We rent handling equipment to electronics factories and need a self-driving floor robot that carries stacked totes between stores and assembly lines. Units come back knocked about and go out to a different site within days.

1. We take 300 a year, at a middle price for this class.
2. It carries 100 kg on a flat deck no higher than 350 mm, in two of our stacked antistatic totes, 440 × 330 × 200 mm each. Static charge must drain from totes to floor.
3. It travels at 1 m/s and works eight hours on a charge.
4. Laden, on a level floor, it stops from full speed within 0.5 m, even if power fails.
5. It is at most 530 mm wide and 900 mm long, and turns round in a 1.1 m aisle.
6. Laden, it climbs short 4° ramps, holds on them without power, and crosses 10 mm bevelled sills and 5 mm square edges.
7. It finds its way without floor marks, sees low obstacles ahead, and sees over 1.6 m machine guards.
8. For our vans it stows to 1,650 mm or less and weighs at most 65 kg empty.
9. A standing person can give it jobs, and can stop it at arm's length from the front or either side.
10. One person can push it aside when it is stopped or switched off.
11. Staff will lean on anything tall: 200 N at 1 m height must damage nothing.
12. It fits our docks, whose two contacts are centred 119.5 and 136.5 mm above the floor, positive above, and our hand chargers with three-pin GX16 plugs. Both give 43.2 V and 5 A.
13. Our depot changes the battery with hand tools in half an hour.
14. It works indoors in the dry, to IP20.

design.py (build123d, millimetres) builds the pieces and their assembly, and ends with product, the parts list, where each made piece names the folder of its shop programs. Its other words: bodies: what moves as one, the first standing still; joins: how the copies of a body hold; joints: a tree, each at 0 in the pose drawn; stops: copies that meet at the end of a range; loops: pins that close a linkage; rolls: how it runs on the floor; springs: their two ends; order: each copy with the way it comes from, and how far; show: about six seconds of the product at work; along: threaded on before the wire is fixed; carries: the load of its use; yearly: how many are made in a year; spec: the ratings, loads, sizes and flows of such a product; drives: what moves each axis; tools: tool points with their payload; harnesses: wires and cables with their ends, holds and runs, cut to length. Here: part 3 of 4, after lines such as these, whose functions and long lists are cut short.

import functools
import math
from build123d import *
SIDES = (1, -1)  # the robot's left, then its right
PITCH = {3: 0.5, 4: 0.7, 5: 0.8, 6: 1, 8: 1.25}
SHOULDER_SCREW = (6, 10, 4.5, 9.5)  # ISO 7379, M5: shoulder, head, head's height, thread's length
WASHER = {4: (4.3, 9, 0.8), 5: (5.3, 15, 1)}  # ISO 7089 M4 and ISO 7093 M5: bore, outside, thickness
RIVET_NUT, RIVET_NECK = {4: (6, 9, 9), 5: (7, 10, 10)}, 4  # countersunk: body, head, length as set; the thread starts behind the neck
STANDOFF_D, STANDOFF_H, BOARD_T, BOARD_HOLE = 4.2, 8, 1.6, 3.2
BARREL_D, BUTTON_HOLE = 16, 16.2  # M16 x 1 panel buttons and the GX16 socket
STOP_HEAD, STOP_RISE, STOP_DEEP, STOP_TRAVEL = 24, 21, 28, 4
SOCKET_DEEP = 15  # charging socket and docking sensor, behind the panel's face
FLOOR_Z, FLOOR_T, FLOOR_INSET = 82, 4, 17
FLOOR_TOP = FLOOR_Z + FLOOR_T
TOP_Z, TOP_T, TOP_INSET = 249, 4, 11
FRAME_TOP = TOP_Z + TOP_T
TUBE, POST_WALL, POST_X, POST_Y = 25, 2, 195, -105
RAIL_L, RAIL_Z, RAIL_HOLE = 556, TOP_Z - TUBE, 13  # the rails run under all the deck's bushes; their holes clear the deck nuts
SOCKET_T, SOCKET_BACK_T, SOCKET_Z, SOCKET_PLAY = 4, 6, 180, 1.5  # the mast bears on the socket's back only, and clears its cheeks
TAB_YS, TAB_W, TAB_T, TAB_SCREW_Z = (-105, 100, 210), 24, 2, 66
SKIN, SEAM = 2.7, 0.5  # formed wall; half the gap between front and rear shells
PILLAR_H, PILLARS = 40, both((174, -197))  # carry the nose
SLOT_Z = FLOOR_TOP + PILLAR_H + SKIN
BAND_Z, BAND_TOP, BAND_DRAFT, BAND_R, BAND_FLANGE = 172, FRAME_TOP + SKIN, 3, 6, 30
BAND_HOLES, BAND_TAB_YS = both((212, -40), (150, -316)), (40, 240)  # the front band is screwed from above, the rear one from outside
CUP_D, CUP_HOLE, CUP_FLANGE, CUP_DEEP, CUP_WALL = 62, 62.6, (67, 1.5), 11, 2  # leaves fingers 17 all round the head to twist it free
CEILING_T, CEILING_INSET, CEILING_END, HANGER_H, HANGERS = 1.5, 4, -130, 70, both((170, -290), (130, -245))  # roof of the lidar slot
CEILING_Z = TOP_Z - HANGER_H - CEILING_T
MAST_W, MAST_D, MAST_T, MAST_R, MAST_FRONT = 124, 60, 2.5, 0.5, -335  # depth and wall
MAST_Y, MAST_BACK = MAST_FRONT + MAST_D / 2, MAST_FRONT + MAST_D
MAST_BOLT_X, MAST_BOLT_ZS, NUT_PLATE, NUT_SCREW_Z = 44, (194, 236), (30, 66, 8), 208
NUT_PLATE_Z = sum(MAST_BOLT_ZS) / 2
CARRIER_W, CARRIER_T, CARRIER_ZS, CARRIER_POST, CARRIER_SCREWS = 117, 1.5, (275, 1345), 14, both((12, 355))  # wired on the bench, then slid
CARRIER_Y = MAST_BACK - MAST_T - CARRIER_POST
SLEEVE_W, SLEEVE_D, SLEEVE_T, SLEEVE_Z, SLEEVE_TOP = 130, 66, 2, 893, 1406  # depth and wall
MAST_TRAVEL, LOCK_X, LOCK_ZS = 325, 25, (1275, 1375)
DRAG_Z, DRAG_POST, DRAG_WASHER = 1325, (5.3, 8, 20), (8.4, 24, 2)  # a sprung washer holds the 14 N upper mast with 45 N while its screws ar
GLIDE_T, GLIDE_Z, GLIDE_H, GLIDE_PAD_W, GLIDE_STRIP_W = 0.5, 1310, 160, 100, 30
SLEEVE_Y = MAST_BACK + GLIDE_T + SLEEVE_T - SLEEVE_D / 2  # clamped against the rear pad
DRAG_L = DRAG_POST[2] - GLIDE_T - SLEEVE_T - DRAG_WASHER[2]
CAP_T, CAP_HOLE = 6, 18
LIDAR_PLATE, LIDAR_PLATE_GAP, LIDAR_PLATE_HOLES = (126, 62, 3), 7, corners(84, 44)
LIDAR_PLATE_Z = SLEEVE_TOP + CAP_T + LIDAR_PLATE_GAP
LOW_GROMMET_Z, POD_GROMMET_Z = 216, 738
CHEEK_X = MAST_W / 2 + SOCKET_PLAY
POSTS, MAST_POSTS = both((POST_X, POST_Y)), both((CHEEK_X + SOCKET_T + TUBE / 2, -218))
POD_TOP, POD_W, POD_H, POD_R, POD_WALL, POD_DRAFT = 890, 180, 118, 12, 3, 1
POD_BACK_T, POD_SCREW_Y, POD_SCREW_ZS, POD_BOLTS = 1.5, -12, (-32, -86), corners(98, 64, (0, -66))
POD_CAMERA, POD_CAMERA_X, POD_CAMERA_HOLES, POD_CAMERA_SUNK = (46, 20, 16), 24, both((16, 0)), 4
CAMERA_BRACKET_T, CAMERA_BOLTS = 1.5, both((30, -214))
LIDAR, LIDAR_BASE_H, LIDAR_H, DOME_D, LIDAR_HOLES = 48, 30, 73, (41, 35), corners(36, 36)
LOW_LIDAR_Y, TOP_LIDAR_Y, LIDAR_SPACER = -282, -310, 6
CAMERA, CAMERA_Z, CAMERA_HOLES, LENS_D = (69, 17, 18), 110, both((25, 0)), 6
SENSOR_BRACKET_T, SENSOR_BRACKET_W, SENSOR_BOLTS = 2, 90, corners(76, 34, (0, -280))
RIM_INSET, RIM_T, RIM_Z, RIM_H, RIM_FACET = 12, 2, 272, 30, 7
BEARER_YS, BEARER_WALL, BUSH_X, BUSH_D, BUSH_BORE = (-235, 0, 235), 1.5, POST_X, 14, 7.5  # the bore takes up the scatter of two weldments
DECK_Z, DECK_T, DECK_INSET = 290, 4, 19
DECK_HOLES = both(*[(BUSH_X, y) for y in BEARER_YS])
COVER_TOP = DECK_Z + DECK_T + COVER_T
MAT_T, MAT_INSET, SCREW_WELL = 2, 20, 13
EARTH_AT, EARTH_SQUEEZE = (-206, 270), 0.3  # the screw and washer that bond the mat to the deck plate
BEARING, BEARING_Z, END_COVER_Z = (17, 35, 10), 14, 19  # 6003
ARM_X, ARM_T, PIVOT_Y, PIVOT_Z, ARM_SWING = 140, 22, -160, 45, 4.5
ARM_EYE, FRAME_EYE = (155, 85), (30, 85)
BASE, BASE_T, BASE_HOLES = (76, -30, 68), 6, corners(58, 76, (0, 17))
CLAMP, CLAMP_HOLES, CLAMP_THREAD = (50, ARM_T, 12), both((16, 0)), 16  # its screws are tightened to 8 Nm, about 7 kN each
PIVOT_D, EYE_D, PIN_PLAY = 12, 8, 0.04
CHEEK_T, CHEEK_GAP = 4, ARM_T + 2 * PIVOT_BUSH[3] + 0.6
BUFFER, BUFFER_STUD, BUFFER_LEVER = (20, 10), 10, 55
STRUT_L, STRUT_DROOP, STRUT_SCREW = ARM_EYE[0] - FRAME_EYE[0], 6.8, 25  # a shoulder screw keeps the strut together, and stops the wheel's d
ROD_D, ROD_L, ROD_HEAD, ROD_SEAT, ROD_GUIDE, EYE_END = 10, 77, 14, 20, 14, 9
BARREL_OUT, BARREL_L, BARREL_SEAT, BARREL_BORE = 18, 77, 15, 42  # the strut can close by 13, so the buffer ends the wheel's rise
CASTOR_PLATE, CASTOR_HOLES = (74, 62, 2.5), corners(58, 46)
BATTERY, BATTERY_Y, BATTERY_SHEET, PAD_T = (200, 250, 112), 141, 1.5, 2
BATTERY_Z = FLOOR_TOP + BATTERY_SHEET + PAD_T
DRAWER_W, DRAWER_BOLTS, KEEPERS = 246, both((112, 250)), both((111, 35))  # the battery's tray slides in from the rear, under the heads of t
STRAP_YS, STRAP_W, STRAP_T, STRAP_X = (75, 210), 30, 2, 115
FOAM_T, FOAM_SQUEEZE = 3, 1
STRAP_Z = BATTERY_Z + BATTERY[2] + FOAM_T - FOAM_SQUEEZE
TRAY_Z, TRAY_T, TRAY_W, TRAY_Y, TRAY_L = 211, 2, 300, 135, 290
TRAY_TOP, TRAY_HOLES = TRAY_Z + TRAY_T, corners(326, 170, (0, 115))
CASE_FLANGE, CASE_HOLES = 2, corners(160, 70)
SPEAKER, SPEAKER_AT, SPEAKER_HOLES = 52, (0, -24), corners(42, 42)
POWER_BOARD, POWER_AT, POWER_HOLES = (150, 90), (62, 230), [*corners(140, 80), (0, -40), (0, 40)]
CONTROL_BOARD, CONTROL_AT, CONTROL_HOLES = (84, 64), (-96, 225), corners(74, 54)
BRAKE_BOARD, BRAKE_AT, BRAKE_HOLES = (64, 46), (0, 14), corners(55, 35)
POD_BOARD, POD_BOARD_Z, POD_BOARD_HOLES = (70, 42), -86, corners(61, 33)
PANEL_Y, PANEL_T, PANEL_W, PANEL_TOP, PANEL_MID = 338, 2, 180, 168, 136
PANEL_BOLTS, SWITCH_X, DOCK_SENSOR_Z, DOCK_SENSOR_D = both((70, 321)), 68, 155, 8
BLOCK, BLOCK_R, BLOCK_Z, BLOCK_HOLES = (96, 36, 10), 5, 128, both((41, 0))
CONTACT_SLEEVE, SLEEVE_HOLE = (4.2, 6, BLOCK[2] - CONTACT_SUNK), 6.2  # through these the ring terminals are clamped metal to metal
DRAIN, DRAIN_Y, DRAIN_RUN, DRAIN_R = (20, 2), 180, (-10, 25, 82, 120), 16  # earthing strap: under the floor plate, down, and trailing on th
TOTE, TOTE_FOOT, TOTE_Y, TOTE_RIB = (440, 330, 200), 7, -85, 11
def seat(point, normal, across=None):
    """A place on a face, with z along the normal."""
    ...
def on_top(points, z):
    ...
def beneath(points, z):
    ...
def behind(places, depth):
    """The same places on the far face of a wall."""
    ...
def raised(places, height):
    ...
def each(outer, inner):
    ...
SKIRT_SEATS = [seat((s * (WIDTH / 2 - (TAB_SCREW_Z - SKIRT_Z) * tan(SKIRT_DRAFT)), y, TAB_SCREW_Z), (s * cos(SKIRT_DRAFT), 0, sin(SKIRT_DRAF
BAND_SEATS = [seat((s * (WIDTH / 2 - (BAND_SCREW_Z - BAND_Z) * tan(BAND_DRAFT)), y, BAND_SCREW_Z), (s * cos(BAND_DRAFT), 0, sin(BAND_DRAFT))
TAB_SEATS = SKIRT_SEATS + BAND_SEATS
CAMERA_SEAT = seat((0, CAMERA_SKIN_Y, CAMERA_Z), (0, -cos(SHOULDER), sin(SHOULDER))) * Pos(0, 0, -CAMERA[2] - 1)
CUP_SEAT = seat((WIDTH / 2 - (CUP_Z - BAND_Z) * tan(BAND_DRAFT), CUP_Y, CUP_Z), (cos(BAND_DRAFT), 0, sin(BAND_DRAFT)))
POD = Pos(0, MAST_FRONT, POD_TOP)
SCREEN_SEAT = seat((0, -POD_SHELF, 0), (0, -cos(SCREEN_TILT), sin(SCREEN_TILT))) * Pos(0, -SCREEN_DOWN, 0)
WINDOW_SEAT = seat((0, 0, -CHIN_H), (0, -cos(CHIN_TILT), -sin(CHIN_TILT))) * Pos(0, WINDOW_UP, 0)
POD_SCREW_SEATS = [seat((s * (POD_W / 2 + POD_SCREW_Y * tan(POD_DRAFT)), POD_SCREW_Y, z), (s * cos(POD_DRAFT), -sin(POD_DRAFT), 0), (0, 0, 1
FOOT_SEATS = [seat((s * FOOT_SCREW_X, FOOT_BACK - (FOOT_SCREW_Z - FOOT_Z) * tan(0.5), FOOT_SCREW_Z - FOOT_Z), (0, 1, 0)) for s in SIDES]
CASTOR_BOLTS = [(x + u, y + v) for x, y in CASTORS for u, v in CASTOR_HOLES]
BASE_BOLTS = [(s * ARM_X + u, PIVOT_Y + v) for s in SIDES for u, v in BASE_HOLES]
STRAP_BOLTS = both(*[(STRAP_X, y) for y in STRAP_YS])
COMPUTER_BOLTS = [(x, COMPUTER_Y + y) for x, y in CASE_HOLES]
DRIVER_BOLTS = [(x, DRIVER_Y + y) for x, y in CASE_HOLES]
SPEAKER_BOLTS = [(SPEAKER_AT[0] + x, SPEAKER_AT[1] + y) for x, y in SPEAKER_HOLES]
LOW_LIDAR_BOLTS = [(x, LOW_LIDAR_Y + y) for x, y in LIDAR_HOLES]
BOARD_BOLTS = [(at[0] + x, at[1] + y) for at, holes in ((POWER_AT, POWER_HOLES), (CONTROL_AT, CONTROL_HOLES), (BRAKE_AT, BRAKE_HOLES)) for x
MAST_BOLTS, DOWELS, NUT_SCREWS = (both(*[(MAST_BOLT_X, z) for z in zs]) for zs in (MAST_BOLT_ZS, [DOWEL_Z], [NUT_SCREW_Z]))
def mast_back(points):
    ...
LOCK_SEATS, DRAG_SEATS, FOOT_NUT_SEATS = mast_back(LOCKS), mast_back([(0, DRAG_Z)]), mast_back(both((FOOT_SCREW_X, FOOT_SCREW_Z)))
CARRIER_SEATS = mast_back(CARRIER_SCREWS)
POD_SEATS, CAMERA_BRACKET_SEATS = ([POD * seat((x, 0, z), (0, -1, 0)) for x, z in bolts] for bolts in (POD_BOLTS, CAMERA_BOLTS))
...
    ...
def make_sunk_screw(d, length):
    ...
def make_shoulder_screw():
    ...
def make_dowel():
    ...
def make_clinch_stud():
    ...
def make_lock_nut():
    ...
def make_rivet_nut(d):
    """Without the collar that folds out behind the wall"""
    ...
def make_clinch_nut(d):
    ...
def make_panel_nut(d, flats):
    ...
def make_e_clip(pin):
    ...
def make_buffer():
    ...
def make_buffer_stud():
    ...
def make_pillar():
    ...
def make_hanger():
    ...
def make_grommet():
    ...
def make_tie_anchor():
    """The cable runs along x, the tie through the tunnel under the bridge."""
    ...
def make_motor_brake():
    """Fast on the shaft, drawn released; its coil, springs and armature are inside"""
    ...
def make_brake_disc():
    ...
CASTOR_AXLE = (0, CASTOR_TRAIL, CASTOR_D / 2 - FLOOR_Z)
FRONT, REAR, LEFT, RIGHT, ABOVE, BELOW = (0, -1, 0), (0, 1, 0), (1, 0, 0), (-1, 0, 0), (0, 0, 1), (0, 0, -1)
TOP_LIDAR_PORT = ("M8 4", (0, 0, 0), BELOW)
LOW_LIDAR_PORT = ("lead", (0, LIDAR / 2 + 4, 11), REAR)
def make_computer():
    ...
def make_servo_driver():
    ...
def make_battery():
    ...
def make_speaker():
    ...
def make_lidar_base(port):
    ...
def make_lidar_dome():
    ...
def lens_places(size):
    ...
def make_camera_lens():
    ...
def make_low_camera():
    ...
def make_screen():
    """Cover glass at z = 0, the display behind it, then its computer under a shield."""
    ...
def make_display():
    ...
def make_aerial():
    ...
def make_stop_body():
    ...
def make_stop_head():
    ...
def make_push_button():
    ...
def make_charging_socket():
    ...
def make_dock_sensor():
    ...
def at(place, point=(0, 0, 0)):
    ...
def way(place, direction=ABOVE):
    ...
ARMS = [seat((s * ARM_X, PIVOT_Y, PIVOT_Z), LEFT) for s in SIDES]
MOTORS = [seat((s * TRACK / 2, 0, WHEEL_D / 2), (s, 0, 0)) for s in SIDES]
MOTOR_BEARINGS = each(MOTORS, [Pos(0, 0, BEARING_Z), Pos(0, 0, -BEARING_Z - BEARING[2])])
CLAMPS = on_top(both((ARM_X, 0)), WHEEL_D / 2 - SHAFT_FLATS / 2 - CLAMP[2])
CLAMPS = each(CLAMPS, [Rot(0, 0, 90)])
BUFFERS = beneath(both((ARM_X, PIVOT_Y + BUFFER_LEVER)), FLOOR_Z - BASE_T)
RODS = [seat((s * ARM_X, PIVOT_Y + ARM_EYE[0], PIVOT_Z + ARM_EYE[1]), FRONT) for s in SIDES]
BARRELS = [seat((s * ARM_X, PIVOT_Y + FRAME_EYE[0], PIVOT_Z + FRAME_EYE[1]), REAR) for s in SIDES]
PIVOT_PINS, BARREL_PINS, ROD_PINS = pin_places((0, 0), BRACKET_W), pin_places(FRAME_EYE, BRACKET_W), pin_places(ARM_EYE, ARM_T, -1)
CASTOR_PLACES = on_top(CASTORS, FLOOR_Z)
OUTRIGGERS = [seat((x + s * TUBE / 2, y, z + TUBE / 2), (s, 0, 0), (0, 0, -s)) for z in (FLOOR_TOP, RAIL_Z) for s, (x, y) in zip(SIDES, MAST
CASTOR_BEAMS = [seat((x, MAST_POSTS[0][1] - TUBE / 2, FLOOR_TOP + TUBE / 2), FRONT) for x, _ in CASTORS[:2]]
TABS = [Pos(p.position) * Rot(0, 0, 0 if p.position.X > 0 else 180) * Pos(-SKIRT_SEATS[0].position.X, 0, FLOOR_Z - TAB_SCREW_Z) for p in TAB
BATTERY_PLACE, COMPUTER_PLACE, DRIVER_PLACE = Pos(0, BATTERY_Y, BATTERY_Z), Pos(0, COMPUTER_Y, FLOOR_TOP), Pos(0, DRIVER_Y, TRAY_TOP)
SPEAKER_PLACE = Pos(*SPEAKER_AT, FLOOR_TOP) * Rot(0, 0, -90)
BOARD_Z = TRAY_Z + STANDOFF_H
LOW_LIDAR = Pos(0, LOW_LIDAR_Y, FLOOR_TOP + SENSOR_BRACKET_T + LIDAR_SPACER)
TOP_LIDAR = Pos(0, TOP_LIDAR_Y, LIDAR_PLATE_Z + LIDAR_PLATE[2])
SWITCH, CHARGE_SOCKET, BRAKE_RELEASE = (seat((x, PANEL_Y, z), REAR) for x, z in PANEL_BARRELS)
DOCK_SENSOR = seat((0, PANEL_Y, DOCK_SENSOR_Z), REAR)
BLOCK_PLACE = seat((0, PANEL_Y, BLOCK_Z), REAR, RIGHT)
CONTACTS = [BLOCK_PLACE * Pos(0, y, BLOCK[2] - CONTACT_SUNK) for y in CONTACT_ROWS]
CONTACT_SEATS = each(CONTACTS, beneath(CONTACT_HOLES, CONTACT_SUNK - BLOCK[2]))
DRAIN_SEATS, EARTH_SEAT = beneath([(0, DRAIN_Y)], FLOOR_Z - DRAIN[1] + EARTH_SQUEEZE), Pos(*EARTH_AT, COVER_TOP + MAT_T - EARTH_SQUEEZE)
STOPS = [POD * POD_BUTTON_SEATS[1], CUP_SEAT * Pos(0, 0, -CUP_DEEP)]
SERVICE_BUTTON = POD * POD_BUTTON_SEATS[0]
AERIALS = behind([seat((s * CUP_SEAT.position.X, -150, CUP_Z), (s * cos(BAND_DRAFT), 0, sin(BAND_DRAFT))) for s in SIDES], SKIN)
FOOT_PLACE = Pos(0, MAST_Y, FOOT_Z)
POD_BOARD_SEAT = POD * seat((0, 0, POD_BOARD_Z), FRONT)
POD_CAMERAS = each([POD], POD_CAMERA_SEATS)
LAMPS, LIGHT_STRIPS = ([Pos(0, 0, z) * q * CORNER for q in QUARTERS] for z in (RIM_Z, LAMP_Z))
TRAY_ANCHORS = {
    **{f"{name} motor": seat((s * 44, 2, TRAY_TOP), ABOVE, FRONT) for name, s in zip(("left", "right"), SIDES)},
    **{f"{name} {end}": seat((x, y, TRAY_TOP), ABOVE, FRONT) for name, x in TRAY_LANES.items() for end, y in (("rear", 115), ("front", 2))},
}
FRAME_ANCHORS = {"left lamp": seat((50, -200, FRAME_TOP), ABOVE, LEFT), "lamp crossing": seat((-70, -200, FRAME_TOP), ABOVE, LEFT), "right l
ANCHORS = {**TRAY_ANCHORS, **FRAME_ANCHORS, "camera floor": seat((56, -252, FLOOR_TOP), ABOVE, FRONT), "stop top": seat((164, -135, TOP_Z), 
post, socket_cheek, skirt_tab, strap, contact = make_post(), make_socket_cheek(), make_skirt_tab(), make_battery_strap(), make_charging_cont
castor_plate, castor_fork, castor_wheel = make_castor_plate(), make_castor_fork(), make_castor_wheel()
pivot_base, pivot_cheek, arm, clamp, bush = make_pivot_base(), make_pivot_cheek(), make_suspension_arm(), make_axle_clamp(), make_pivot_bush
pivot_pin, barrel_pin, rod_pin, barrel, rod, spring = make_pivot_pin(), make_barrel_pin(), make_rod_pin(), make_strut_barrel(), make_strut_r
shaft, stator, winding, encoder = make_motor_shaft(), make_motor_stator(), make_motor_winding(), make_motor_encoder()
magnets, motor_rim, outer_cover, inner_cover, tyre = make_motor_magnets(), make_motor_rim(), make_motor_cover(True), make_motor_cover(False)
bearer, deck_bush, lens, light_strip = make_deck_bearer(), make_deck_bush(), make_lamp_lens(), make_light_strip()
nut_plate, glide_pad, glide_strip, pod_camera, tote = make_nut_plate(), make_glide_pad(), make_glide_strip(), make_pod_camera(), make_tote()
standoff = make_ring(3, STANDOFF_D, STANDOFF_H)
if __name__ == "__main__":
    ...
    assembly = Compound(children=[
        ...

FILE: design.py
        *[p * make_outrigger() for p in OUTRIGGERS],  # Outrigger
        *[p * make_castor_beam() for p in CASTOR_BEAMS],  # Castor beam
        *[seat((x, y - TUBE / 2, FLOOR_TOP), LEFT) * make_post_gusset() for x, y in POSTS],  # Post gusset
        *[Pos(s * POST_X, 0, RAIL_Z + TUBE / 2) * make_side_rail() for s in SIDES],  # Side rail
        Pos(0, 0, TOP_Z) * make_top_plate(),  # Top plate-1
        *[seat((s * (CHEEK_X + SOCKET_T / 2), MAST_BACK, SOCKET_Z), LEFT) * socket_cheek for s in SIDES],  # Socket cheek
        seat((0, MAST_BACK, SOCKET_Z), FRONT) * make_socket_back(),  # Socket back-1
        *[p * make_dowel() for p in behind(mast_back(DOWELS), -SOCKET_BACK_T)],  # Mast dowel
        *[p * skirt_tab for p in TABS],  # Skirt tab
        *[p * make_tray_keeper() for p in on_top(KEEPERS, FLOOR_TOP)],  # Tray keeper
        *[p * make_clinch_nut(4) for p in behind(TAB_SEATS, SKIN + TAB_T)],  # Tab nut
        *[p * make_clinch_nut(6) for p in on_top(CASTOR_BOLTS, FLOOR_TOP)],  # Castor nut
        *[p * make_clinch_nut(6) for p in on_top(BASE_BOLTS, FLOOR_TOP)],  # Module nut
        *[p * make_clinch_nut(6) for p in beneath(DECK_HOLES, TOP_Z)],  # Deck nut
        *[p * make_pillar() for p in on_top(PILLARS, FLOOR_TOP)],  # Nose pillar

        *[p * castor_plate for p in CASTOR_PLACES],  # Castor plate
        *[p * castor_fork for p in CASTOR_PLACES],  # Castor fork
        *[p * castor_wheel for p in CASTOR_PLACES],  # Castor wheel
        *[p * make_button_screw(6, 12) for p in beneath(CASTOR_BOLTS, FLOOR_Z - CASTOR_PLATE[2])],  # Castor screw

        *[Pos(s * ARM_X, PIVOT_Y, FLOOR_Z - BASE_T) * pivot_base for s in SIDES],  # Pivot base
        *[p * Pos(0, 0, s * (CHEEK_GAP + CHEEK_T) / 2) * pivot_cheek for p in ARMS for s in SIDES],  # Pivot cheek
        *[p * make_cap_screw(6, 16) for p in beneath(BASE_BOLTS, FLOOR_Z - BASE_T)],  # Module screw
        *[p * make_buffer() for p in BUFFERS],  # Buffer
        *[p * make_buffer_stud() for p in BUFFERS],  # Buffer stud
        *[p * arm for p in ARMS],  # Suspension arm
        *[p * Rot(turn, 0, 0) * Pos(0, 0, ARM_T / 2) * bush for p in ARMS for turn in (0, 180)],  # Pivot bush
        *[p * pivot_pin for p in PIVOT_PINS],  # Pivot pin
        *[p * make_e_clip(PIVOT_D) for p in raised(PIVOT_PINS, pin_groove(PIVOT_D, BRACKET_W)[1])],  # Pivot clip
        *[p * barrel for p in BARRELS],  # Strut barrel
        *[p * rod for p in RODS],  # Strut rod
        *[p * make_shoulder_screw() for p in raised(RODS, ROD_L)],  # Strut screw
        *[p * spring for p in raised(RODS, ROD_SEAT)],  # Spring
        *[p * barrel_pin for p in BARREL_PINS],  # Barrel pin
        *[p * make_e_clip(EYE_D) for p in raised(BARREL_PINS, pin_groove(EYE_D, BRACKET_W)[1])],  # Barrel clip
        *[p * rod_pin for p in ROD_PINS],  # Rod pin
        *[p * make_e_clip(EYE_D) for p in raised(ROD_PINS, pin_groove(EYE_D, ARM_T)[1])],  # Rod clip
        *[p * clamp for p in CLAMPS],  # Axle clamp
        *[p * make_cap_screw(6, 25) for p in each(CLAMPS, beneath(CLAMP_HOLES, 0))],  # Clamp screw

        *[p * shaft for p in MOTORS],  # Motor shaft
        *[p * stator for p in MOTORS],  # Motor stator
        *[p * winding for p in MOTORS],  # Motor winding
        *[p * encoder for p in MOTORS],  # Motor encoder
        *[p * make_motor_brake() for p in MOTORS],  # Motor brake
        *[p * make_brake_disc() for p in MOTORS],  # Motor brake disc
        *[p * make_ring(BEARING[0], 22.8, BEARING[2]) for p in MOTOR_BEARINGS],  # Motor inner race
        *[p * make_ring(23.2, *BEARING[1:]) for p in MOTOR_BEARINGS],  # Motor outer race
        *[p * magnets for p in MOTORS],  # Motor magnets
        *[p * motor_rim for p in MOTORS],  # Motor rotor
        *[p * outer_cover for p in MOTORS],  # Motor outer cover
        *[p * inner_cover for p in behind(MOTORS, 0)],  # Motor inner cover
        *[p * tyre for p in MOTORS],  # Tyre

        Pos(0, BATTERY_Y, FLOOR_TOP) * make_battery_tray(),  # Battery tray-1
        *[p * make_clinch_stud() for p in on_top(STRAP_BOLTS, FLOOR_TOP)],  # Strap stud
        *[p * make_clinch_nut(4) for p in on_top(DRAWER_BOLTS, FLOOR_TOP + BATTERY_SHEET)],  # Battery tray nut
        *[p * make_button_screw(4, 8) for p in beneath(DRAWER_BOLTS, FLOOR_Z)],  # Battery tray screw
        Pos(0, BATTERY_Y, BATTERY_Z - PAD_T) * make_battery_pad(),  # Battery pad-1
        BATTERY_PLACE * make_battery(),  # Battery-1
        *[Pos(0, y, FLOOR_TOP + BATTERY_SHEET) * strap for y in STRAP_YS],  # Battery strap
        *[Pos(0, y, STRAP_Z - FOAM_T) * make_strap_pad() for y in STRAP_YS],  # Strap pad
        *[p * make_lock_nut() for p in on_top(STRAP_BOLTS, FLOOR_TOP + BATTERY_SHEET + STRAP_T)],  # Strap nut
        COMPUTER_PLACE * make_computer(),  # Computer-1
        *[p * make_button_screw(4, 6) for p in on_top(COMPUTER_BOLTS, FLOOR_TOP + CASE_FLANGE)],  # Computer screw
        SPEAKER_PLACE * make_speaker(),  # Speaker-1
        *[p * make_button_screw(4, 6) for p in on_top(SPEAKER_BOLTS, FLOOR_TOP + 2)],  # Speaker screw

        Pos(0, 0, TRAY_Z) * make_electronics_tray(),  # Electronics tray-1
        *[p * make_button_screw(4, 6) for p in on_top(TRAY_HOLES, FRAME_TOP + TRAY_T)],  # Tray screw
        DRIVER_PLACE * make_servo_driver(),  # Servo driver-1
        *[p * make_clinch_nut(4) for p in beneath(DRIVER_BOLTS, TRAY_Z)],  # Driver nut
        *[p * make_button_screw(4, 6) for p in on_top(DRIVER_BOLTS, TRAY_TOP + CASE_FLANGE)],  # Driver screw
        *[p * standoff for p in on_top(BOARD_BOLTS, TRAY_Z)],  # Board standoff
        Pos(*POWER_AT, BOARD_Z) * make_power_board(),  # Power board-1
        Pos(*CONTROL_AT, BOARD_Z) * make_control_board(),  # Control board-1

        Pos(*BRAKE_AT, BOARD_Z) * make_brake_board(),  # Brake board-1
        *[p * make_button_screw(3, 6) for p in on_top(BOARD_BOLTS, BOARD_Z + BOARD_T)],  # Board screw

        Pos(0, 0, FLOOR_TOP) * make_sensor_bracket(),  # Sensor bracket-1
        *[p * make_clinch_nut(4) for p in on_top(SENSOR_BOLTS, FLOOR_TOP + SENSOR_BRACKET_T)],  # Bracket nut
        *[p * make_button_screw(4, 10) for p in beneath(SENSOR_BOLTS, FLOOR_Z)],  # Bracket screw
        LOW_LIDAR * make_lidar_base(LOW_LIDAR_PORT),  # Low lidar-1
        LOW_LIDAR * make_lidar_dome(),  # Low lidar dome-1
        *[p * make_ring(3.2, 6, LIDAR_SPACER) for p in on_top(LOW_LIDAR_BOLTS, FLOOR_TOP + SENSOR_BRACKET_T)],  # Lidar spacer
        *[p * make_button_screw(3, 14) for p in beneath(LOW_LIDAR_BOLTS, FLOOR_TOP)],  # Low lidar screw
        CAMERA_SEAT * make_low_camera(),  # Low camera-1
        *[CAMERA_SEAT * p * make_camera_lens() for p in lens_places(CAMERA)],  # Camera lens
        *[CAMERA_SEAT * p * make_button_screw(3, 6) for p in beneath(CAMERA_HOLES, -SENSOR_BRACKET_T)],  # Low camera screw

        Pos() * make_rear_panel(),  # Rear panel-1
        *[p * make_clinch_nut(4) for p in on_top(PANEL_BOLTS, FLOOR_TOP + PANEL_T)],  # Panel nut
        *[p * make_button_screw(4, 10) for p in beneath(PANEL_BOLTS, FLOOR_Z)],  # Panel screw
        BLOCK_PLACE * make_contact_block(),  # Contact block-1
        *[BLOCK_PLACE * p * make_button_screw(4, 10) for p in beneath(BLOCK_HOLES, -PANEL_T)],  # Block screw
        *[p * contact for p in CONTACTS],  # Charging contact
        *[p * make_ring(*CONTACT_SLEEVE) for p in behind(CONTACT_SEATS, 0)],  # Contact sleeve
        *[p * make_ring(*WASHER[4]) for p in CONTACT_SEATS],  # Contact washer
        *[p * make_button_screw(4, 12) for p in raised(CONTACT_SEATS, WASHER[4][2])],  # Contact screw
        SWITCH * make_push_button(),  # Power switch-1
        BRAKE_RELEASE * make_push_button(),  # Brake release-1
        CHARGE_SOCKET * make_charging_socket(),  # Charging socket-1
        DOCK_SENSOR * make_dock_sensor(),  # Dock sensor-1
        *[p * make_panel_nut(DOCK_SENSOR_D, 11) for p in behind([DOCK_SENSOR], PANEL_T)],  # Sensor nut
        Pos(0, DRAIN_Y, FLOOR_Z) * make_drain_strap(),  # Drain strap-1
        *[p * make_ring(*WASHER[4]) for p in DRAIN_SEATS],  # Drain washer
        *[p * make_button_screw(4, 6) for p in raised(DRAIN_SEATS, WASHER[4][2])],  # Drain screw

        MAST_PLACE * make_mast_tube(),  # Mast tube-1
        *[seat((s * MAST_BOLT_X, MAST_BACK - MAST_T, NUT_PLATE_Z), FRONT) * nut_plate for s in SIDES],  # Nut plate
        *[p * make_sunk_screw(3, 8) for p in mast_back(NUT_SCREWS)],  # Nut plate screw
        *[p * make_cap_screw(8, 20) for p in raised(mast_back(MAST_BOLTS), SOCKET_BACK_T)],  # Mast bolt
        *[p * make_rivet_nut(4) for p in POD_SEATS + CAMERA_BRACKET_SEATS],  # Mast front nut
        *[p * make_rivet_nut(4) for p in FOOT_NUT_SEATS],  # Mast back nut
        seat((0, CARRIER_Y, 0), FRONT) * make_cable_carrier(),  # Cable carrier-1
        *[p * make_ring(3, STANDOFF_D, CARRIER_POST) for p in raised(CARRIER_SEATS, -MAST_T - CARRIER_POST)],  # Carrier standoff
        *[p * make_button_screw(3, 8) for p in CARRIER_SEATS],  # Carrier screw
        *[p * make_grommet() for p in (seat((0, MAST_BACK, LOW_GROMMET_Z), REAR), seat((0, MAST_FRONT, POD_GROMMET_Z), FRONT))],  # Grommet
        FOOT_PLACE * make_mast_foot(),  # Mast foot-1
        *[FOOT_PLACE * p * make_button_screw(4, 12) for p in FOOT_SEATS],  # Foot screw
        *[seat((0, y, GLIDE_Z), FRONT) * glide_pad for y in (MAST_FRONT, MAST_BACK + GLIDE_T)],  # Glide pad
        *[seat((s * MAST_W / 2, MAST_Y, GLIDE_Z), (s, 0, 0)) * glide_strip for s in SIDES],  # Glide strip
        *[p * make_rivet_nut(5) for p in LOCK_SEATS + DRAG_SEATS],  # Sleeve nut
        *[p * make_ring(*WASHER[5]) for p in raised(LOCK_SEATS, GLIDE_T + SLEEVE_T) + raised(DRAG_SEATS, DRAG_POST[2])],  # Sleeve washer
        *[p * make_button_screw(5, 16) for p in raised(LOCK_SEATS, GLIDE_T + SLEEVE_T + WASHER[5][2])],  # Sleeve screw
        *[p * make_ring(*DRAG_POST) for p in DRAG_SEATS],  # Drag post
        *[p * make_ring(*DRAG_WASHER) for p in raised(DRAG_SEATS, GLIDE_T + SLEEVE_T)],  # Drag washer
        *[p * make_drag_spring() for p in raised(DRAG_SEATS, DRAG_POST[2] - DRAG_L)],  # Drag spring
        *[p * make_button_screw(5, 30) for p in raised(DRAG_SEATS, DRAG_POST[2] + WASHER[5][2])],  # Drag screw
        Pos(0, SLEEVE_Y, SLEEVE_Z) * make_mast_sleeve(),  # Mast sleeve-1
        Pos(0, SLEEVE_Y, SLEEVE_TOP) * make_mast_cap(),  # Mast cap-1
        *[Pos(0, SLEEVE_Y) * p * make_ring(4.3, 8, LIDAR_PLATE_GAP) for p in on_top(LIDAR_PLATE_HOLES, SLEEVE_TOP + CAP_T)],  # Plate spacer
        Pos(0, SLEEVE_Y, LIDAR_PLATE_Z) * make_lidar_plate(),  # Lidar plate-1
        *[Pos(0, SLEEVE_Y) * p * make_button_screw(4, 16) for p in on_top(LIDAR_PLATE_HOLES, LIDAR_PLATE_Z + LIDAR_PLATE[2])],  # Plate screw
        TOP_LIDAR * make_lidar_base(TOP_LIDAR_PORT),  # Top lidar-1
        TOP_LIDAR * make_lidar_dome(),  # Top lidar dome-1
        *[TOP_LIDAR * p * make_button_screw(3, 8) for p in beneath(LIDAR_HOLES, -LIDAR_PLATE[2])],  # Top lidar screw

        POD * make_pod_back(),  # Pod back-1
        *[p * make_button_screw(4, 10) for p in raised(POD_SEATS, POD_BACK_T) + raised(CAMERA_BRACKET_SEATS, CAMERA_BRACKET_T)],  # Pod screw
        *[POD * p * make_clinch_nut(3) for p in behind(POD_SCREW_SEATS, POD_WALL + POD_BACK_T)],  # Shell nut
        *[POD_BOARD_SEAT * p * standoff for p in on_top(POD_BOARD_HOLES, 0)],  # Pod standoff
        POD_BOARD_SEAT * Pos(0, 0, STANDOFF_H) * make_pod_board(),  # Pod board-1
        *[POD_BOARD_SEAT * p * make_button_screw(3, 6) for p in on_top(POD_BOARD_HOLES, STANDOFF_H + BOARD_T)],  # Pod board screw
        POD * make_camera_bracket(),  # Camera bracket-1
        *[p * pod_camera for p in POD_CAMERAS],  # Pod camera
        *[p * make_button_screw(3, 6) for p in each(POD_CAMERAS, beneath(POD_CAMERA_HOLES, -CAMERA_BRACKET_T))],  # Pod camera screw
        POD * make_pod_shell(),  # Pod shell-1
        *[POD * p * make_sunk_screw(3, 8) for p in POD_SCREW_SEATS],  # Shell screw
        POD * WINDOW_SEAT * make_camera_window(),  # Camera window-1
        POD * SCREEN_SEAT * make_screen(),  # Touch panel-1
        POD * SCREEN_SEAT * make_display(),  # Display-1
        SERVICE_BUTTON * make_push_button(),  # Service button-1
        *[p * make_stop_body() for p in STOPS],  # Stop button
        *[p * make_stop_head() for p in STOPS],  # Stop head
        *[p * make_panel_nut(BARREL_D, 19) for p in behind([SWITCH, CHARGE_SOCKET], PANEL_T) + behind([STOPS[0], SERVICE_BUTTON], POD_WALL) + behind(STOPS[1:], CUP_WALL) + behind([BRAKE_RELEASE], PANEL_T)],  # Barrel nut

        Pos(0, 0, CEILING_Z) * make_slot_ceiling(),  # Slot ceiling-1
        *[p * make_hanger() for p in on_top(HANGERS, TOP_Z - HANGER_H)],  # Ceiling pillar
        *[p * make_clinch_stud() for p in on_top(HANGERS, CEILING_Z)],  # Ceiling stud
        *[p * make_button_screw(4, 10) for p in on_top(HANGERS, FRAME_TOP)],  # Ceiling screw
        Pos() * make_front_skirt(),  # Front skirt-1
        Pos() * make_rear_skirt(),  # Rear skirt-1
        *[p * make_button_screw(4, 8) for p in SKIRT_SEATS + on_top(PILLARS, SLOT_Z)],  # Skirt screw
        Pos() * make_front_band(),  # Front band-1
        Pos() * make_rear_band(),  # Rear band-1
        *[p * make_button_screw(4, 8) for p in on_top(BAND_HOLES, BAND_TOP) + BAND_SEATS],  # Band screw
        CUP_SEAT * make_stop_cup(),  # Stop cup-1
        *[p * make_aerial() for p in AERIALS],  # Aerial

        *[Pos(0, y, DECK_Z - TUBE / 2) * bearer for y in BEARER_YS],  # Deck bearer
        *[p * deck_bush for p in on_top(DECK_HOLES, FRAME_TOP)],  # Deck bush
        Pos(0, 0, RIM_Z) * make_left_rim(),  # Left rim-1
        Pos(0, 0, RIM_Z) * make_right_rim(),  # Right rim-1
        *[p * LUG_NOSE.inverse() * make_rim_lug() for p in raised(RIM_SEATS, -RIM_T)],  # Rim lug
        *[p * make_button_screw(4, 10) for p in RIM_SEATS],  # Rim screw
        *[p * lens for p in LAMPS],  # Lamp lens
        *[p * make_lamp_carrier() for p in LAMPS],  # Lamp carrier
        *[p * light_strip for p in LIGHT_STRIPS],  # Light strip
        Pos(0, 0, DECK_Z) * make_deck_plate(),  # Deck plate-1
        Pos() * make_deck_cover(),  # Deck cover-1
        Pos(0, 0, COVER_TOP) * make_deck_mat(),  # Deck mat-1
        *[p * make_button_screw(6, 50) for p in on_top(DECK_HOLES, DECK_Z + DECK_T)],  # Deck screw
        *[p * make_clinch_nut(4) for p in beneath([EARTH_AT], DECK_Z)],  # Earth nut
        EARTH_SEAT * make_ring(*WASHER[4]),  # Earth washer-1
        EARTH_SEAT * Pos(0, 0, WASHER[4][2]) * make_button_screw(4, 12),  # Earth screw-1
        *[p * make_tie_anchor() for p in ANCHORS.values()],  # Tie anchor
        *[Pos(0, TOTE_Y, COVER_TOP + MAT_T + k * (TOTE[2] - TOTE_FOOT)) * tote for k in range(2)],  # Tote
    ])


# ---------------------------------------------------------------- pieces

STEEL, THIN_STEEL, TURNING_STEEL, ALUMINIUM = "mild steel S235", "steel DC01", "free-cutting steel 11SMnPb30", "aluminium 5052-H32"
BLACK, WHITE, WHITE_PLASTIC = "black paint", "white paint", "white plastic"
HUB_MOTOR = "hub servo motor 5.5 inch, 36 V 150 W, 5 Nm rated, 9 Nm peak, Hall sensors, 1024-line encoder and spring-applied 8 Nm brake, IP54"
CASTOR = "swivel castor, top plate 74 x 62, 63 x 25 crowned polyurethane 95 Shore A, trail 30, 80 kg"
STOP_BUTTON = "emergency stop button 16 mm, 24 mm head, twist release, 2 NC, 24 V 3 A"
TOUCH_PANEL = "touch panel computer 7 inch, 1024 x 600, 12 V 6 W, Ethernet and two USB ports"
LOW_CAMERA = "depth camera 79 x 63 degrees, USB-C, 5 V 2 W"
SCANNER = "lidar 905 nm, 270 degrees, 25 m, 3 W over Ethernet, "
BUFFER_NAME = "conical rubber buffer, 20 across and 10 high, on an M6 x 10 stud"


def made(material, finish, *names):
    return {name: {"folder": name.lower().replace(" ", "_"), "material": material, "finish": finish} for name in names}


def standard(size, *names):
    return {name: {"bought": size} for name in names}


def unit(name, material, finish, grams, *threads):
    return {"bought": name, "material": material, "finish": finish, "grams": grams, **({"threads": list(threads)} if threads else {})}


def thread(male, d, z0, z1, point=(0, 0), pitch=None):
    return {"male": male, "d": d, "pitch": pitch or PITCH[d], "from": [*point, z0], "to": [*point, z1]}


def rivet_nut(d, grams):
    return unit(f"blind rivet nut M{d}, countersunk head, sheet 1.5-3.5, steel", "zinc steel", "zinc steel", grams, thread(False, d, -RIVET_NECK, -RIVET_NUT[d][2]))


def tapped_back(holes, depth):
    return [thread(False, 3, 0, depth, p) for p in holes]


PIECES = {
    **made(STEEL, BLACK, "Floor plate", "Post", "Mast post", "Side rail", "Top plate", "Post gusset", "Socket cheek", "Socket back", "Tray keeper", "Rim lug", "Pivot base", "Pivot cheek", "Deck bearer", "Deck bush"),
    **made(STEEL, BLACK, "Outrigger", "Castor beam"),
    "Castor post": {"folder": "mast_post", "material": STEEL, "finish": BLACK},
    **made(THIN_STEEL, BLACK, "Skirt tab", "Rear panel", "Left rim", "Right rim", "Lamp carrier"),
    **made(THIN_STEEL, "zinc steel", "Battery tray", "Battery strap", "Camera bracket"),
    **made(THIN_STEEL, WHITE, "Pod back"),
    **made(STEEL, "zinc steel", "Nut plate"),
    **made("structural steel S355", "zinc steel", "Axle clamp"),
    **made("stainless steel 303", "stainless steel", "Pivot pin", "Barrel pin", "Rod pin"),
    **made(TURNING_STEEL, "zinc steel", "Strut rod"),
    **made("brass C360", "brass", "Strut barrel"),
    **made("spring steel", "blackened steel", "Spring", "Drag spring"),
    **made("aluminium 6061-T6", "aluminium", "Suspension arm"),
    **made(ALUMINIUM, "aluminium", "Electronics tray", "Sensor bracket", "Deck plate", "Cable carrier"),
    **made("aluminium 6063-T6", WHITE, "Mast tube", "Mast sleeve"),
    **made(ALUMINIUM, WHITE, "Mast cap", "Lidar plate", "Slot ceiling"),
    **made("ABS", WHITE_PLASTIC, "Front skirt", "Rear skirt", "Front band", "Rear band", "Stop cup", "Mast foot", "Pod shell"),
    **made("ABS", "#34343a plastic", "Deck cover"),
    **made("PET", WHITE_PLASTIC, "Glide pad", "Glide strip"),
    **made("acetal (POM)", "black plastic", "Contact block"),
    **made("copper", "nickel", "Charging contact"),
    **made("rubber NBR", "black rubber", "Battery pad", "Drain strap", "Deck mat"),  # strap and mat are of a conductive, carbon-filled compound
    **made("foam", "black rubber", "Strap pad"),
    **made("acrylic", "#0d3560 plastic", "Lamp lens"),
    **made("acrylic", "#15151a plastic", "Camera window"),
    **made("FR4", "green", "Power board", "Control board", "Brake board", "Pod board"),
    **standard("CLINCH M3", "Shell nut"),
    **standard("CLINCH M4", "Tab nut", "Driver nut", "Bracket nut", "Panel nut", "Battery tray nut", "Earth nut"),
    **standard("CLINCH M6", "Castor nut", "Module nut", "Deck nut"),
    **standard("STANDOFF M3x8", "Board standoff", "Pod standoff"),
    **standard("STANDOFF M3x14", "Carrier standoff"),
    **standard("STUD M4x10", "Strap stud", "Ceiling stud"),
    **standard("ISO10511 M4", "Strap nut"),
    **standard("ISO2338 6x12", "Mast dowel"),
    # Screws that go into metal are ordered with a locking patch, which their names can't say
    **standard("ISO7380 M3x6", "Board screw", "Low camera screw", "Pod board screw", "Pod camera screw"),
    **standard("ISO7380 M3x8", "Top lidar screw", "Carrier screw"),
    **standard("ISO7380 M3x14", "Low lidar screw"),
    **standard("ISO7380 M4x6", "Computer screw", "Speaker screw", "Tray screw", "Driver screw", "Drain screw"),
    **standard("ISO7380 M4x8", "Battery tray screw", "Skirt screw", "Band screw"),
    **standard("ISO7380 M4x10", "Bracket screw", "Panel screw", "Block screw", "Rim screw", "Pod screw", "Ceiling screw"),
    **standard("ISO7380 M4x12", "Contact screw", "Foot screw", "Earth screw"),
    **standard("ISO7380 M4x16", "Plate screw"),
    **standard("ISO7380 M5x16", "Sleeve screw"),
    **standard("ISO7380 M5x30", "Drag screw"),
    **standard("ISO7380 M6x12", "Castor screw"),
    **standard("ISO7380 M6x50", "Deck screw"),
    **standard("ISO4762 M6x16", "Module screw"),
    **standard("ISO4762 M6x25", "Clamp screw"),
    **standard("ISO4762 M8x20", "Mast bolt"),
    **standard("ISO10642 M3x8", "Shell screw", "Nut plate screw"),
    **standard("ISO7089 M4", "Contact washer", "Drain washer", "Earth washer"),
    **standard("DIN6799 9", "Pivot clip"),
    **standard("DIN6799 6", "Barrel clip", "Rod clip"),
    "Sleeve washer": unit("large or penny washer ISO7093 M5, 15 x 1, zinc steel", "zinc steel", "zinc steel", 1.2),
    "Nose pillar": unit("brass hexagon pillar M4, 40 long, with a 6 mm stud and a 10 mm tapped hole", "brass", "brass", 14, thread(True, 4, 0, -6), thread(False, 4, PILLAR_H, PILLAR_H - 10)),
    "Ceiling pillar": unit("brass hexagon pillar M4, 70 long, tapped 10 deep at both ends", "brass", "brass", 23, thread(False, 4, 0, 10), thread(False, 4, HANGER_H, HANGER_H - 10)),
    "Mast front nut": rivet_nut(4, 1.2),
    "Mast back nut": rivet_nut(4, 1.2),
    "Sleeve nut": rivet_nut(5, 1.6),
    "Strut screw": unit("shoulder screw 6 x 25, M5, ISO 7379, 12.9", "alloy steel 12.9", "blackened steel", 9.3, thread(True, 5, -2.4, -SHOULDER_SCREW[3])),
    "Drag post": unit("steel round spacer M5 x 20, plain, outside 8", "zinc steel", "zinc steel", 4.4),
    "Drag washer": unit("large nylon washer M8, 24 x 2", "PA6", WHITE_PLASTIC, 0.9),
    "Lidar spacer": unit("aluminium round spacer M3 x 6, plain, outside 6", "aluminium", "aluminium", 0.3),
    "Plate spacer": unit("aluminium round spacer M4 x 7, plain, outside 8", "aluminium", BLACK, 0.7),
    "Contact sleeve": unit("brass round spacer M4 x 6, plain, outside 6", "brass", "nickel", 0.7),
    "Barrel nut": unit("panel nut M16 x 1, 19 across flats", "brass", "nickel", 3, thread(False, BARREL_D, 0, 3, pitch=1)),
    "Sensor nut": unit("panel nut M8 x 1, 11 across flats", "brass", "nickel", 1.4, thread(False, DOCK_SENSOR_D, 0, 3, pitch=1)),
    "Grommet": unit("rubber grommet for a 40 mm hole, 40 x 32, 2.5 mm panel", "rubber", "black rubber", 6),
    "Tie anchor": unit("self-adhesive cable tie mount 19 x 19", "ABS", WHITE_PLASTIC, 0.9),
    "Pivot bush": unit("flanged sintered bush 12 x 18 x 12, flange 24 x 3", "sintered bronze", "bronze", 15),
    "Buffer": unit(BUFFER_NAME, "rubber", "black rubber", 3),
    "Buffer stud": unit(BUFFER_NAME, "zinc steel", "zinc steel", 7, thread(True, 6, 0, -BUFFER_STUD)),
    "Castor plate": unit(CASTOR, "zinc steel", "zinc steel", 135),
    "Castor fork": unit(CASTOR, "zinc steel", "zinc steel", 165),
    "Castor wheel": unit(CASTOR, "polyurethane", "dark grey plastic", 90),
    "Motor shaft": unit(HUB_MOTOR, "steel", "steel", 145),
    "Motor stator": unit(HUB_MOTOR, "steel", "steel", 890),
    "Motor winding": unit(HUB_MOTOR, "copper", "copper", 330),
    "Motor encoder": unit(HUB_MOTOR, "FR4", "green plastic", 8),
    "Motor brake": unit(HUB_MOTOR, "steel", "zinc steel", 590),
    "Motor brake disc": unit(HUB_MOTOR, "steel", "steel", 130),
    "Motor inner race": unit(HUB_MOTOR, "steel", "steel", 14),
    "Motor outer race": unit(HUB_MOTOR, "steel", "steel", 26),
    "Motor magnets": unit(HUB_MOTOR, "neodymium", "nickel", 190),
    "Motor rotor": unit(HUB_MOTOR, "steel", "blackened steel", 520),
    "Motor outer cover": unit(HUB_MOTOR, "aluminium", "dark grey paint", 95),
    "Motor inner cover": unit(HUB_MOTOR, "aluminium", "dark grey paint", 95),
    "Tyre": unit(HUB_MOTOR, "rubber", "black rubber", 260),
    "Battery": unit("LiFePO4 battery pack 38.4 V 25 Ah, with 30 A protection board, thermistor and a charge gauge on CAN", "steel", "#23508c plastic", 9000),
    "Computer": unit("fanless navigation computer 12 V 25 W, Wi-Fi, three Ethernet ports (two powered), USB, audio amplifier, power button input and status output", "aluminium", "dark grey paint", 850),
    "Servo driver": unit("two-channel hub servo driver 24 to 48 V, 2 x 15 A, CANopen, two brake outputs, two-channel stop input that cuts torque and brake outputs", "aluminium", BLACK, 430),
    "Speaker": unit("full-range loudspeaker 52 x 52 x 30, 8 ohm, 5 W", "steel", BLACK, 110),
    "Low lidar": unit(SCANNER + "with lead", "aluminium", "#2a2a30 paint", 100, *tapped_back(LIDAR_HOLES, 8)),
    "Low lidar dome": unit(SCANNER + "with lead", "PC", "black plastic", 50),
    "Top lidar": unit(SCANNER + "M8 socket", "aluminium", "#2a2a30 paint", 100, *tapped_back(LIDAR_HOLES, 8)),
    "Top lidar dome": unit(SCANNER + "M8 socket", "PC", "black plastic", 50),
    "Low camera": unit(LOW_CAMERA, "aluminium", BLACK, 40, *tapped_back(CAMERA_HOLES, 7)),
    "Camera lens": unit(LOW_CAMERA, "PC", "#8a8a96 plastic", 0.1),
    "Pod camera": unit("depth camera module 79 x 63 degrees, USB, 5 V 1.5 W", "aluminium", BLACK, 28, *tapped_back(POD_CAMERA_HOLES, 7)),
    "Touch panel": unit(TOUCH_PANEL, "PC", "black plastic", 290),
    "Display": unit(TOUCH_PANEL, "PC", "#9be8f5 plastic", 25),
    "Aerial": unit("self-adhesive Wi-Fi aerial 2.4 and 5 GHz, with lead", "FR4", "black plastic", 3),
    "Light strip": unit("flexible LED strip 12 V 1 W, blue, self-adhesive, with leads", "PVC", "#4aa0ff plastic", 6),
    "Stop button": unit(STOP_BUTTON, "PA6", "light grey plastic", 10, thread(True, BARREL_D, 0, -12, pitch=1)),
    "Stop head": unit(STOP_BUTTON, "PA6", "red plastic", 5),
    "Service button": unit("panel push button 16 mm, momentary, 3 A", "stainless steel 304", "stainless steel", 16, thread(True, BARREL_D, 0, -12, pitch=1)),
    "Power switch": unit("panel push button 16 mm, momentary, 48 V 3 A", "stainless steel 304", "stainless steel", 16, thread(True, BARREL_D, 0, -12, pitch=1)),
    "Brake release": unit("panel push button 16 mm, latching, 48 V 3 A", "stainless steel 304", "stainless steel", 16, thread(True, BARREL_D, 0, -12, pitch=1)),
    "Charging socket": unit("GX16 panel socket, front mounting, 3 pins, 125 V 7 A", "zinc", "nickel", 12, thread(True, BARREL_D, 0, -10, pitch=1)),
    "Dock sensor": unit("infrared docking receiver in an M8 barrel, 5 V, with leads", "PC", "black plastic", 4, thread(True, DOCK_SENSOR_D, 0, -SOCKET_DEEP, pitch=1)),
    "Tote": {**unit("antistatic stacking tote 440 x 330 x 200", "PP", "#1c1e24 plastic", 1250), "prop": True},
}


# ---------------------------------------------------------------- bodies, joins and joints


def copies(name, *numbers):
    return [f"{name}-{n}" for n in numbers]


def every(name, places):
    return copies(name, *range(1, len(places) + 1))


def numbered(n, *names):
    return [f"{name}-{n}" for name in names]


def pair(name, n):
    """The two copies that belong to the nth of a kind."""
    return copies(name, 2 * n - 1, 2 * n)


def anchors(names):
    return [f"Tie anchor-{list(ANCHORS).index(name) + 1}" for name in names]


def joined(how, host, *guests):
    return [[guest, host, how] for guest in guests]


def motor_fixed(n):
    return numbered(n, "Motor shaft", "Motor stator", "Motor winding", "Motor encoder", "Motor brake") + pair("Motor inner race", n)


def motor_turning(n):
    return numbered(n, "Motor rotor", "Motor magnets", "Motor outer cover", "Motor inner cover", "Motor brake disc", "Tyre") + pair("Motor outer race", n)


def strut_swing(arm):
    """How far the strut's rod end dips at that angle of the arm."""
    eye = Vector(ARM_EYE).rotate(Axis.Z, arm) - Vector(FRAME_EYE)
    return round(-math.degrees(math.atan2(eye.Y, eye.X)), 1)


DRIVE_SIDES = {1: "left", 2: "right"}
CASTOR_NAMES = {1: "front left", 2: "front right", 3: "rear left", 4: "rear right"}
STOP_NAMES = {1: "pod stop", 2: "side stop"}
RIMS = ["Left rim-1", "Right rim-1"]
BAND_TABS = every("Skirt tab", TAB_SEATS)[len(SKIRT_SEATS):]

BODIES = {
    "base": ["Floor plate-1"],
    "upper mast": [*numbered(1, "Mast sleeve", "Mast cap", "Lidar plate", "Top lidar", "Top lidar dome"), *every("Plate spacer", LIDAR_PLATE_HOLES), *every("Plate screw", LIDAR_PLATE_HOLES), *every("Top lidar screw", LIDAR_HOLES)],
}
JOINS = [
    # MIG fillets on the frames, MIG stitches on the tabs, plug welds under the keepers, a TIG seam ground flush round the mast's cap
    *joined("weld", "Floor plate-1", *every("Post", POSTS), *every("Mast post", SIDES), *every("Skirt tab", SKIRT_SEATS), *every("Post gusset", SIDES), *every("Tray keeper", KEEPERS)),
    *[[*numbered(n, "Post gusset", "Post"), "weld"] for n in DRIVE_SIDES],
    *joined("weld", "Top plate-1", *every("Mast post", SIDES), *every("Side rail", SIDES), *every("Socket cheek", SIDES), "Socket back-1", *every("Rim lug", SIDES)),
    *[j for n in DRIVE_SIDES for j in joined("weld", f"Socket cheek-{n}", f"Mast post-{n}", "Socket back-1")],
    *[j for n in DRIVE_SIDES for j in joined("weld", f"Side rail-{n}", *numbered(n, "Post", "Castor post"), f"Outrigger-{n + 2}", *BAND_TABS[n - 1::2])],
    *[j for n in DRIVE_SIDES for j in joined("weld", f"Castor post-{n}", "Floor plate-1", "Top plate-1")],
    *[j for n in DRIVE_SIDES for j in joined("weld", f"Mast post-{n}", *copies("Outrigger", n, n + 2))],
    *[j for n in DRIVE_SIDES for j in joined("weld", "Floor plate-1", *numbered(n, "Outrigger", "Castor beam"))],  # stitched, clear of the castors' nuts
    *[[*numbered(n, "Castor beam", "Outrigger"), "weld"] for n in DRIVE_SIDES],
    [*RIMS, "weld"],
    ["Mast cap-1", "Mast sleeve-1", "weld"],
    *[j for n in (1, 2, 3) for j in joined("weld", f"Deck bearer-{n}", *pair("Deck bush", n), *RIMS)],
    *joined("weld", "Deck bearer-1", *pair("Lamp carrier", 1)), *joined("weld", "Deck bearer-3", *pair("Lamp carrier", 2)),
    # self-clinching nuts, studs and standoffs, dowels and rivet nuts
    *joined("press", "Floor plate-1", *every("Castor nut", CASTOR_BOLTS), *every("Module nut", BASE_BOLTS)),
    *joined("press", "Top plate-1", *every("Deck nut", DECK_HOLES)),
    *[[nut, tab, "press"] for nut, tab in zip(every("Tab nut", TAB_SEATS), every("Skirt tab", TAB_SEATS))],
    *joined("press", "Electronics tray-1", *every("Driver nut", DRIVER_BOLTS), *every("Board standoff", BOARD_BOLTS)),
    *joined("press", "Sensor bracket-1", *every("Bracket nut", SENSOR_BOLTS)),
    *joined("press", "Rear panel-1", *every("Panel nut", PANEL_BOLTS)),
    *joined("press", "Battery tray-1", *every("Strap stud", STRAP_BOLTS), *every("Battery tray nut", DRAWER_BOLTS)),
    *joined("press", "Deck plate-1", "Earth nut-1"),
    *joined("press", "Slot ceiling-1", *every("Ceiling stud", HANGERS)),
    *joined("press", "Socket back-1", *every("Mast dowel", DOWELS)),
    *joined("press", "Cable carrier-1", *every("Carrier standoff", CARRIER_SEATS)),
    *joined("crimp", "Mast tube-1", *every("Mast front nut", POD_BOLTS + CAMERA_BOLTS), *every("Mast back nut", SIDES), *every("Sleeve nut", LOCK_SEATS + DRAG_SEATS)),
    *joined("press", "Pod back-1", *every("Shell nut", POD_SCREW_SEATS), *every("Pod standoff", POD_BOARD_HOLES)),
    *joined("snap", "Mast tube-1", *copies("Grommet", 1, 2)),
    # acrylic tape, and an elastic adhesive on the deck
    *joined("glue", "Mast tube-1", *copies("Glide pad", 1, 2), *every("Glide strip", SIDES)),
    *joined("glue", "Electronics tray-1", *anchors(TRAY_ANCHORS)),
    *joined("glue", "Top plate-1", *anchors([*FRAME_ANCHORS, "stop top"])),
    *joined("glue", "Floor plate-1", *anchors(["camera floor"])),
    *joined("glue", "Pod shell-1", "Touch panel-1", "Camera window-1"),
    ["Display-1", "Touch panel-1", "glue"],
    *joined("glue", "Front band-1", "Stop cup-1", *every("Aerial", SIDES)),
    *[j for n in (1, 2) for j in joined("glue", RIMS[n - 1], *copies("Lamp lens", n, n + 2))],
    *[[strip, carrier, "glue"] for strip, carrier in zip(every("Light strip", LAMPS), every("Lamp carrier", LAMPS))],
    *joined("glue", "Deck cover-1", "Deck plate-1", "Deck mat-1"),
    ["Battery pad-1", "Battery tray-1", "glue"],
    *[[*numbered(n, "Strap pad", "Battery strap"), "glue"] for n in (1, 2)],
    ["Tote-1", "Deck mat-1", "rests"],
    ["Tote-2", "Tote-1", "rests"],
]
JOINTS = [{"name": "mast", "type": "slide", "on": "base", "moves": "upper mast", "at": [0, MAST_Y, GLIDE_Z], "axis": ABOVE, "range": [0, MAST_TRAVEL], "holds_by": ["Sleeve washer-1", "Mast sleeve-1"]}]
LIMITS = [{"joint": "mast", "at": 0, "between": ["Mast sleeve-1", "Sleeve screw-3"]}, {"joint": "mast", "at": MAST_TRAVEL, "between": ["Mast sleeve-1", "Sleeve screw-1"]}]

SPRINGS = [{"copy": "Drag spring-1", "from": ["base", at(DRAG_SEATS[0], (0, 0, DRAG_POST[2] - DRAG_L))], "to": ["base", at(DRAG_SEATS[0], (0, 0, DRAG_POST[2]))]}]
LOOPS, DRIVES = [], []

for n, side in DRIVE_SIDES.items():
    BODIES[f"{side} arm"] = numbered(n, "Suspension arm", "Axle clamp", "Rod pin", "Rod clip") + pair("Pivot bush", n) + pair("Clamp screw", n) + motor_fixed(n)
    BODIES[f"{side} wheel"] = motor_turning(n)
    BODIES[f"{side} barrel"] = numbered(n, "Strut barrel", "Spring")  # the spring is seated on barrel and rod alike
    BODIES[f"{side} rod"] = numbered(n, "Strut rod", "Strut screw")
    JOINS += joined("weld", f"Pivot base-{n}", *pair("Pivot cheek", n)) + joined("press", f"Suspension arm-{n}", *pair("Pivot bush", n))
    JOINTS += [
        {"name": f"{side} suspension", "type": "hinge", "on": "base", "moves": f"{side} arm", "at": at(ARMS[n - 1]), "axis": LEFT, "range": [-ARM_SWING, ARM_SWING]},  # 12.5 each way at the wheel; the foot of a 5 degree ramp takes 4 degrees, and a 13 sill just meets the buffer
        {"name": f"{side} wheel", "type": "hinge", "on": f"{side} arm", "moves": f"{side} wheel", "at": at(MOTORS[n - 1]), "axis": LEFT},
        {"name": f"{side} strut swing", "type": "hinge", "on": "base", "moves": f"{side} barrel", "at": at(BARRELS[n - 1]), "axis": RIGHT, "range": [strut_swing(ARM_SWING), strut_swing(-ARM_SWING)]},
        {"name": f"{side} strut stroke", "type": "slide", "on": f"{side} barrel", "moves": f"{side} rod", "at": at(BARRELS[n - 1], (0, 0, BARREL_L)), "axis": FRONT, "range": [-STRUT_DROOP, STRUT_DROOP]},
    ]
    LIMITS += [
        {"joint": f"{side} suspension", "at": -ARM_SWING, "between": numbered(n, "Strut screw", "Strut barrel")},
        {"joint": f"{side} suspension", "at": ARM_SWING, "between": numbered(n, "Suspension arm", "Buffer")},
    ]
    LOOPS.append({"between": [f"{side} rod", f"{side} arm"], "at": at(RODS[n - 1]), "axis": LEFT})
    SPRINGS.append({"copy": f"Spring-{n}", "from": [f"{side} barrel", at(BARRELS[n - 1], (0, 0, BARREL_SEAT))], "to": [f"{side} rod", at(RODS[n - 1], (0, 0, ROD_SEAT))]})
    DRIVES.append({"joint": f"{side} wheel", "by": numbered(n, "Motor stator", "Motor magnets"), "rated": 5, "peak": 9, "speed": 820, "brake": True})  # 1 m/s; without power the brakes stop 159 kg in 0.4 m and hold it on a 5 degree ramp

for n, name in CASTOR_NAMES.items():
    BODIES[f"{name} fork"], BODIES[f"{name} castor"] = [f"Castor fork-{n}"], [f"Castor wheel-{n}"]
    JOINTS += [
        {"name": f"{name} swivel", "type": "hinge", "on": "base", "moves": f"{name} fork", "at": at(CASTOR_PLACES[n - 1]), "axis": ABOVE},
        {"name": f"{name} castor", "type": "hinge", "on": f"{name} fork", "moves": f"{name} castor", "at": at(CASTOR_PLACES[n - 1], CASTOR_AXLE), "axis": LEFT},
    ]

for n, name in STOP_NAMES.items():
    BODIES[name] = [f"Stop head-{n}"]
    JOINTS.append({"name": name, "type": "slide", "on": "base", "moves": name, "at": at(STOPS[n - 1]), "axis": way(STOPS[n - 1], BELOW), "range": [0, STOP_TRAVEL]})  # spring and latch are inside the bought button


# ---------------------------------------------------------------- order of assembly


def put(names, direction=None, travel=30):
    step = {"put": [names] if isinstance(names, str) else names}
    return {**step, "from": direction, "travel": travel} if direction else step


def lead_in(name, *path):
    return {"put": [name], "path": path}


def group(name, *steps):
    return {"group": name, "steps": steps}


def along_axes(names, places, travel=20, sense=ABOVE):
    """One step a copy, each along the axis of its own seat."""
    return [put(name, way(place, sense), travel) for name, place in zip(names, places)]


def drive_module(n):
    side, out, inward = DRIVE_SIDES[n], (SIDES[n - 1], 0, 0), (-SIDES[n - 1], 0, 0)
    return [
        group(f"{side} bracket", put(f"Pivot base-{n}"), put(pair("Pivot cheek", n), BELOW, 80)),
        group(f"{side} bushed arm", put(f"Suspension arm-{n}"), *[put(bush, direction) for bush, direction in zip(pair("Pivot bush", n), (LEFT, RIGHT))]),
        group(
            f"{side} drive",
            put(f"@{side} bracket"), put(numbered(n, "Buffer stud", "Buffer"), BELOW, 60),
            put(f"@{side} bushed arm", BELOW, 140), put(f"Pivot pin-{n}", out, 50), put(f"Pivot clip-{n}", ABOVE, 18),
            put(motor_fixed(n) + motor_turning(n), BELOW, 60), put(f"Axle clamp-{n}", BELOW), put(pair("Clamp screw", n), BELOW),
        ),
        put(f"@{side} drive", BELOW, 90),
        group(f"{side} strut", put(f"Strut barrel-{n}"), put(f"Spring-{n}", REAR, 80), put(f"Strut rod-{n}", REAR, 80), put(f"Strut screw-{n}", FRONT, 70)),  # the strut is held shut in a vice while the screw goes in
        lead_in(f"@{side} strut", (0, 0, 50), (30 * inward[0], 0, 0), (0, 0, 110)),  # with the wheel hanging its eyes line up, and the pins go in and out without load
        put(f"Barrel pin-{n}", out, 50), put(f"Rod pin-{n}", inward, 35), put(numbered(n, "Barrel clip", "Rod clip"), ABOVE),
    ]


ORDER = [
    group("floor", put("Floor plate-1"), put(every("Castor nut", CASTOR_BOLTS) + every("Module nut", BASE_BOLTS), ABOVE)),
    group("top", put("Top plate-1"), put(every("Deck nut", DECK_HOLES), BELOW)),
    group(
        "frame",
        put("@floor"),
        put(every("Skirt tab", SKIRT_SEATS), BELOW), put(every("Tray keeper", KEEPERS), ABOVE), put(every("Post", POSTS) + every("Mast post", SIDES) + every("Castor post", SIDES), ABOVE), put(every("Post gusset", SIDES), FRONT),
        put(pair("Outrigger", 1), ABOVE), put(every("Castor beam", SIDES), ABOVE),
        put(every("Side rail", SIDES), ABOVE, 40), put(pair("Outrigger", 2), ABOVE), put(BAND_TABS, BELOW),
        put(every("Socket cheek", SIDES), ABOVE, 90), put("Socket back-1", FRONT), put("@top", ABOVE), put(every("Rim lug", SIDES), ABOVE),
    ),
    put("@frame"),
    *along_axes(every("Tab nut", TAB_SEATS), TAB_SEATS, 10, BELOW), put(every("Mast dowel", DOWELS), FRONT),
    put("Drain strap-1", BELOW), put("Drain washer-1", BELOW), put("Drain screw-1", BELOW),
    *[put(numbered(n, "Castor plate", "Castor fork", "Castor wheel"), BELOW) for n in CASTOR_NAMES],
    put(every("Castor screw", CASTOR_BOLTS), BELOW, 90),
    *drive_module(1), *drive_module(2), put(every("Module screw", BASE_BOLTS), BELOW),
    put(every("Nose pillar", PILLARS), ABOVE, 190),
    put(anchors(FRAME_ANCHORS), ABOVE), lead_in(*anchors(["camera floor"]), (0, 0, 20), (0, -120, 0)), lead_in(*anchors(["stop top"]), (0, 0, -35), (100, 0, 0)),
    group("ceiling", put("Slot ceiling-1"), put(every("Ceiling stud", HANGERS), BELOW), put(every("Ceiling pillar", HANGERS), ABOVE)),
    put("@ceiling", FRONT, 230), put(every("Ceiling screw", HANGERS), ABOVE),
    put(["Computer-1", "Speaker-1"], ABOVE, 190), put(every("Computer screw", CASE_HOLES) + every("Speaker screw", SPEAKER_HOLES), ABOVE, 190),
    group(
        "nose sensors",
        put("Sensor bracket-1"), put(every("Bracket nut", SENSOR_BOLTS), ABOVE),
        put(["Low camera-1", *copies("Camera lens", 1, 2, 3)], way(CAMERA_SEAT)), put(every("Low camera screw", CAMERA_HOLES), way(CAMERA_SEAT, BELOW), 60),
        put(every("Lidar spacer", LIDAR_HOLES), ABOVE), put(["Low lidar-1", "Low lidar dome-1"], ABOVE), put(every("Low lidar screw", LIDAR_HOLES), BELOW),
    ),
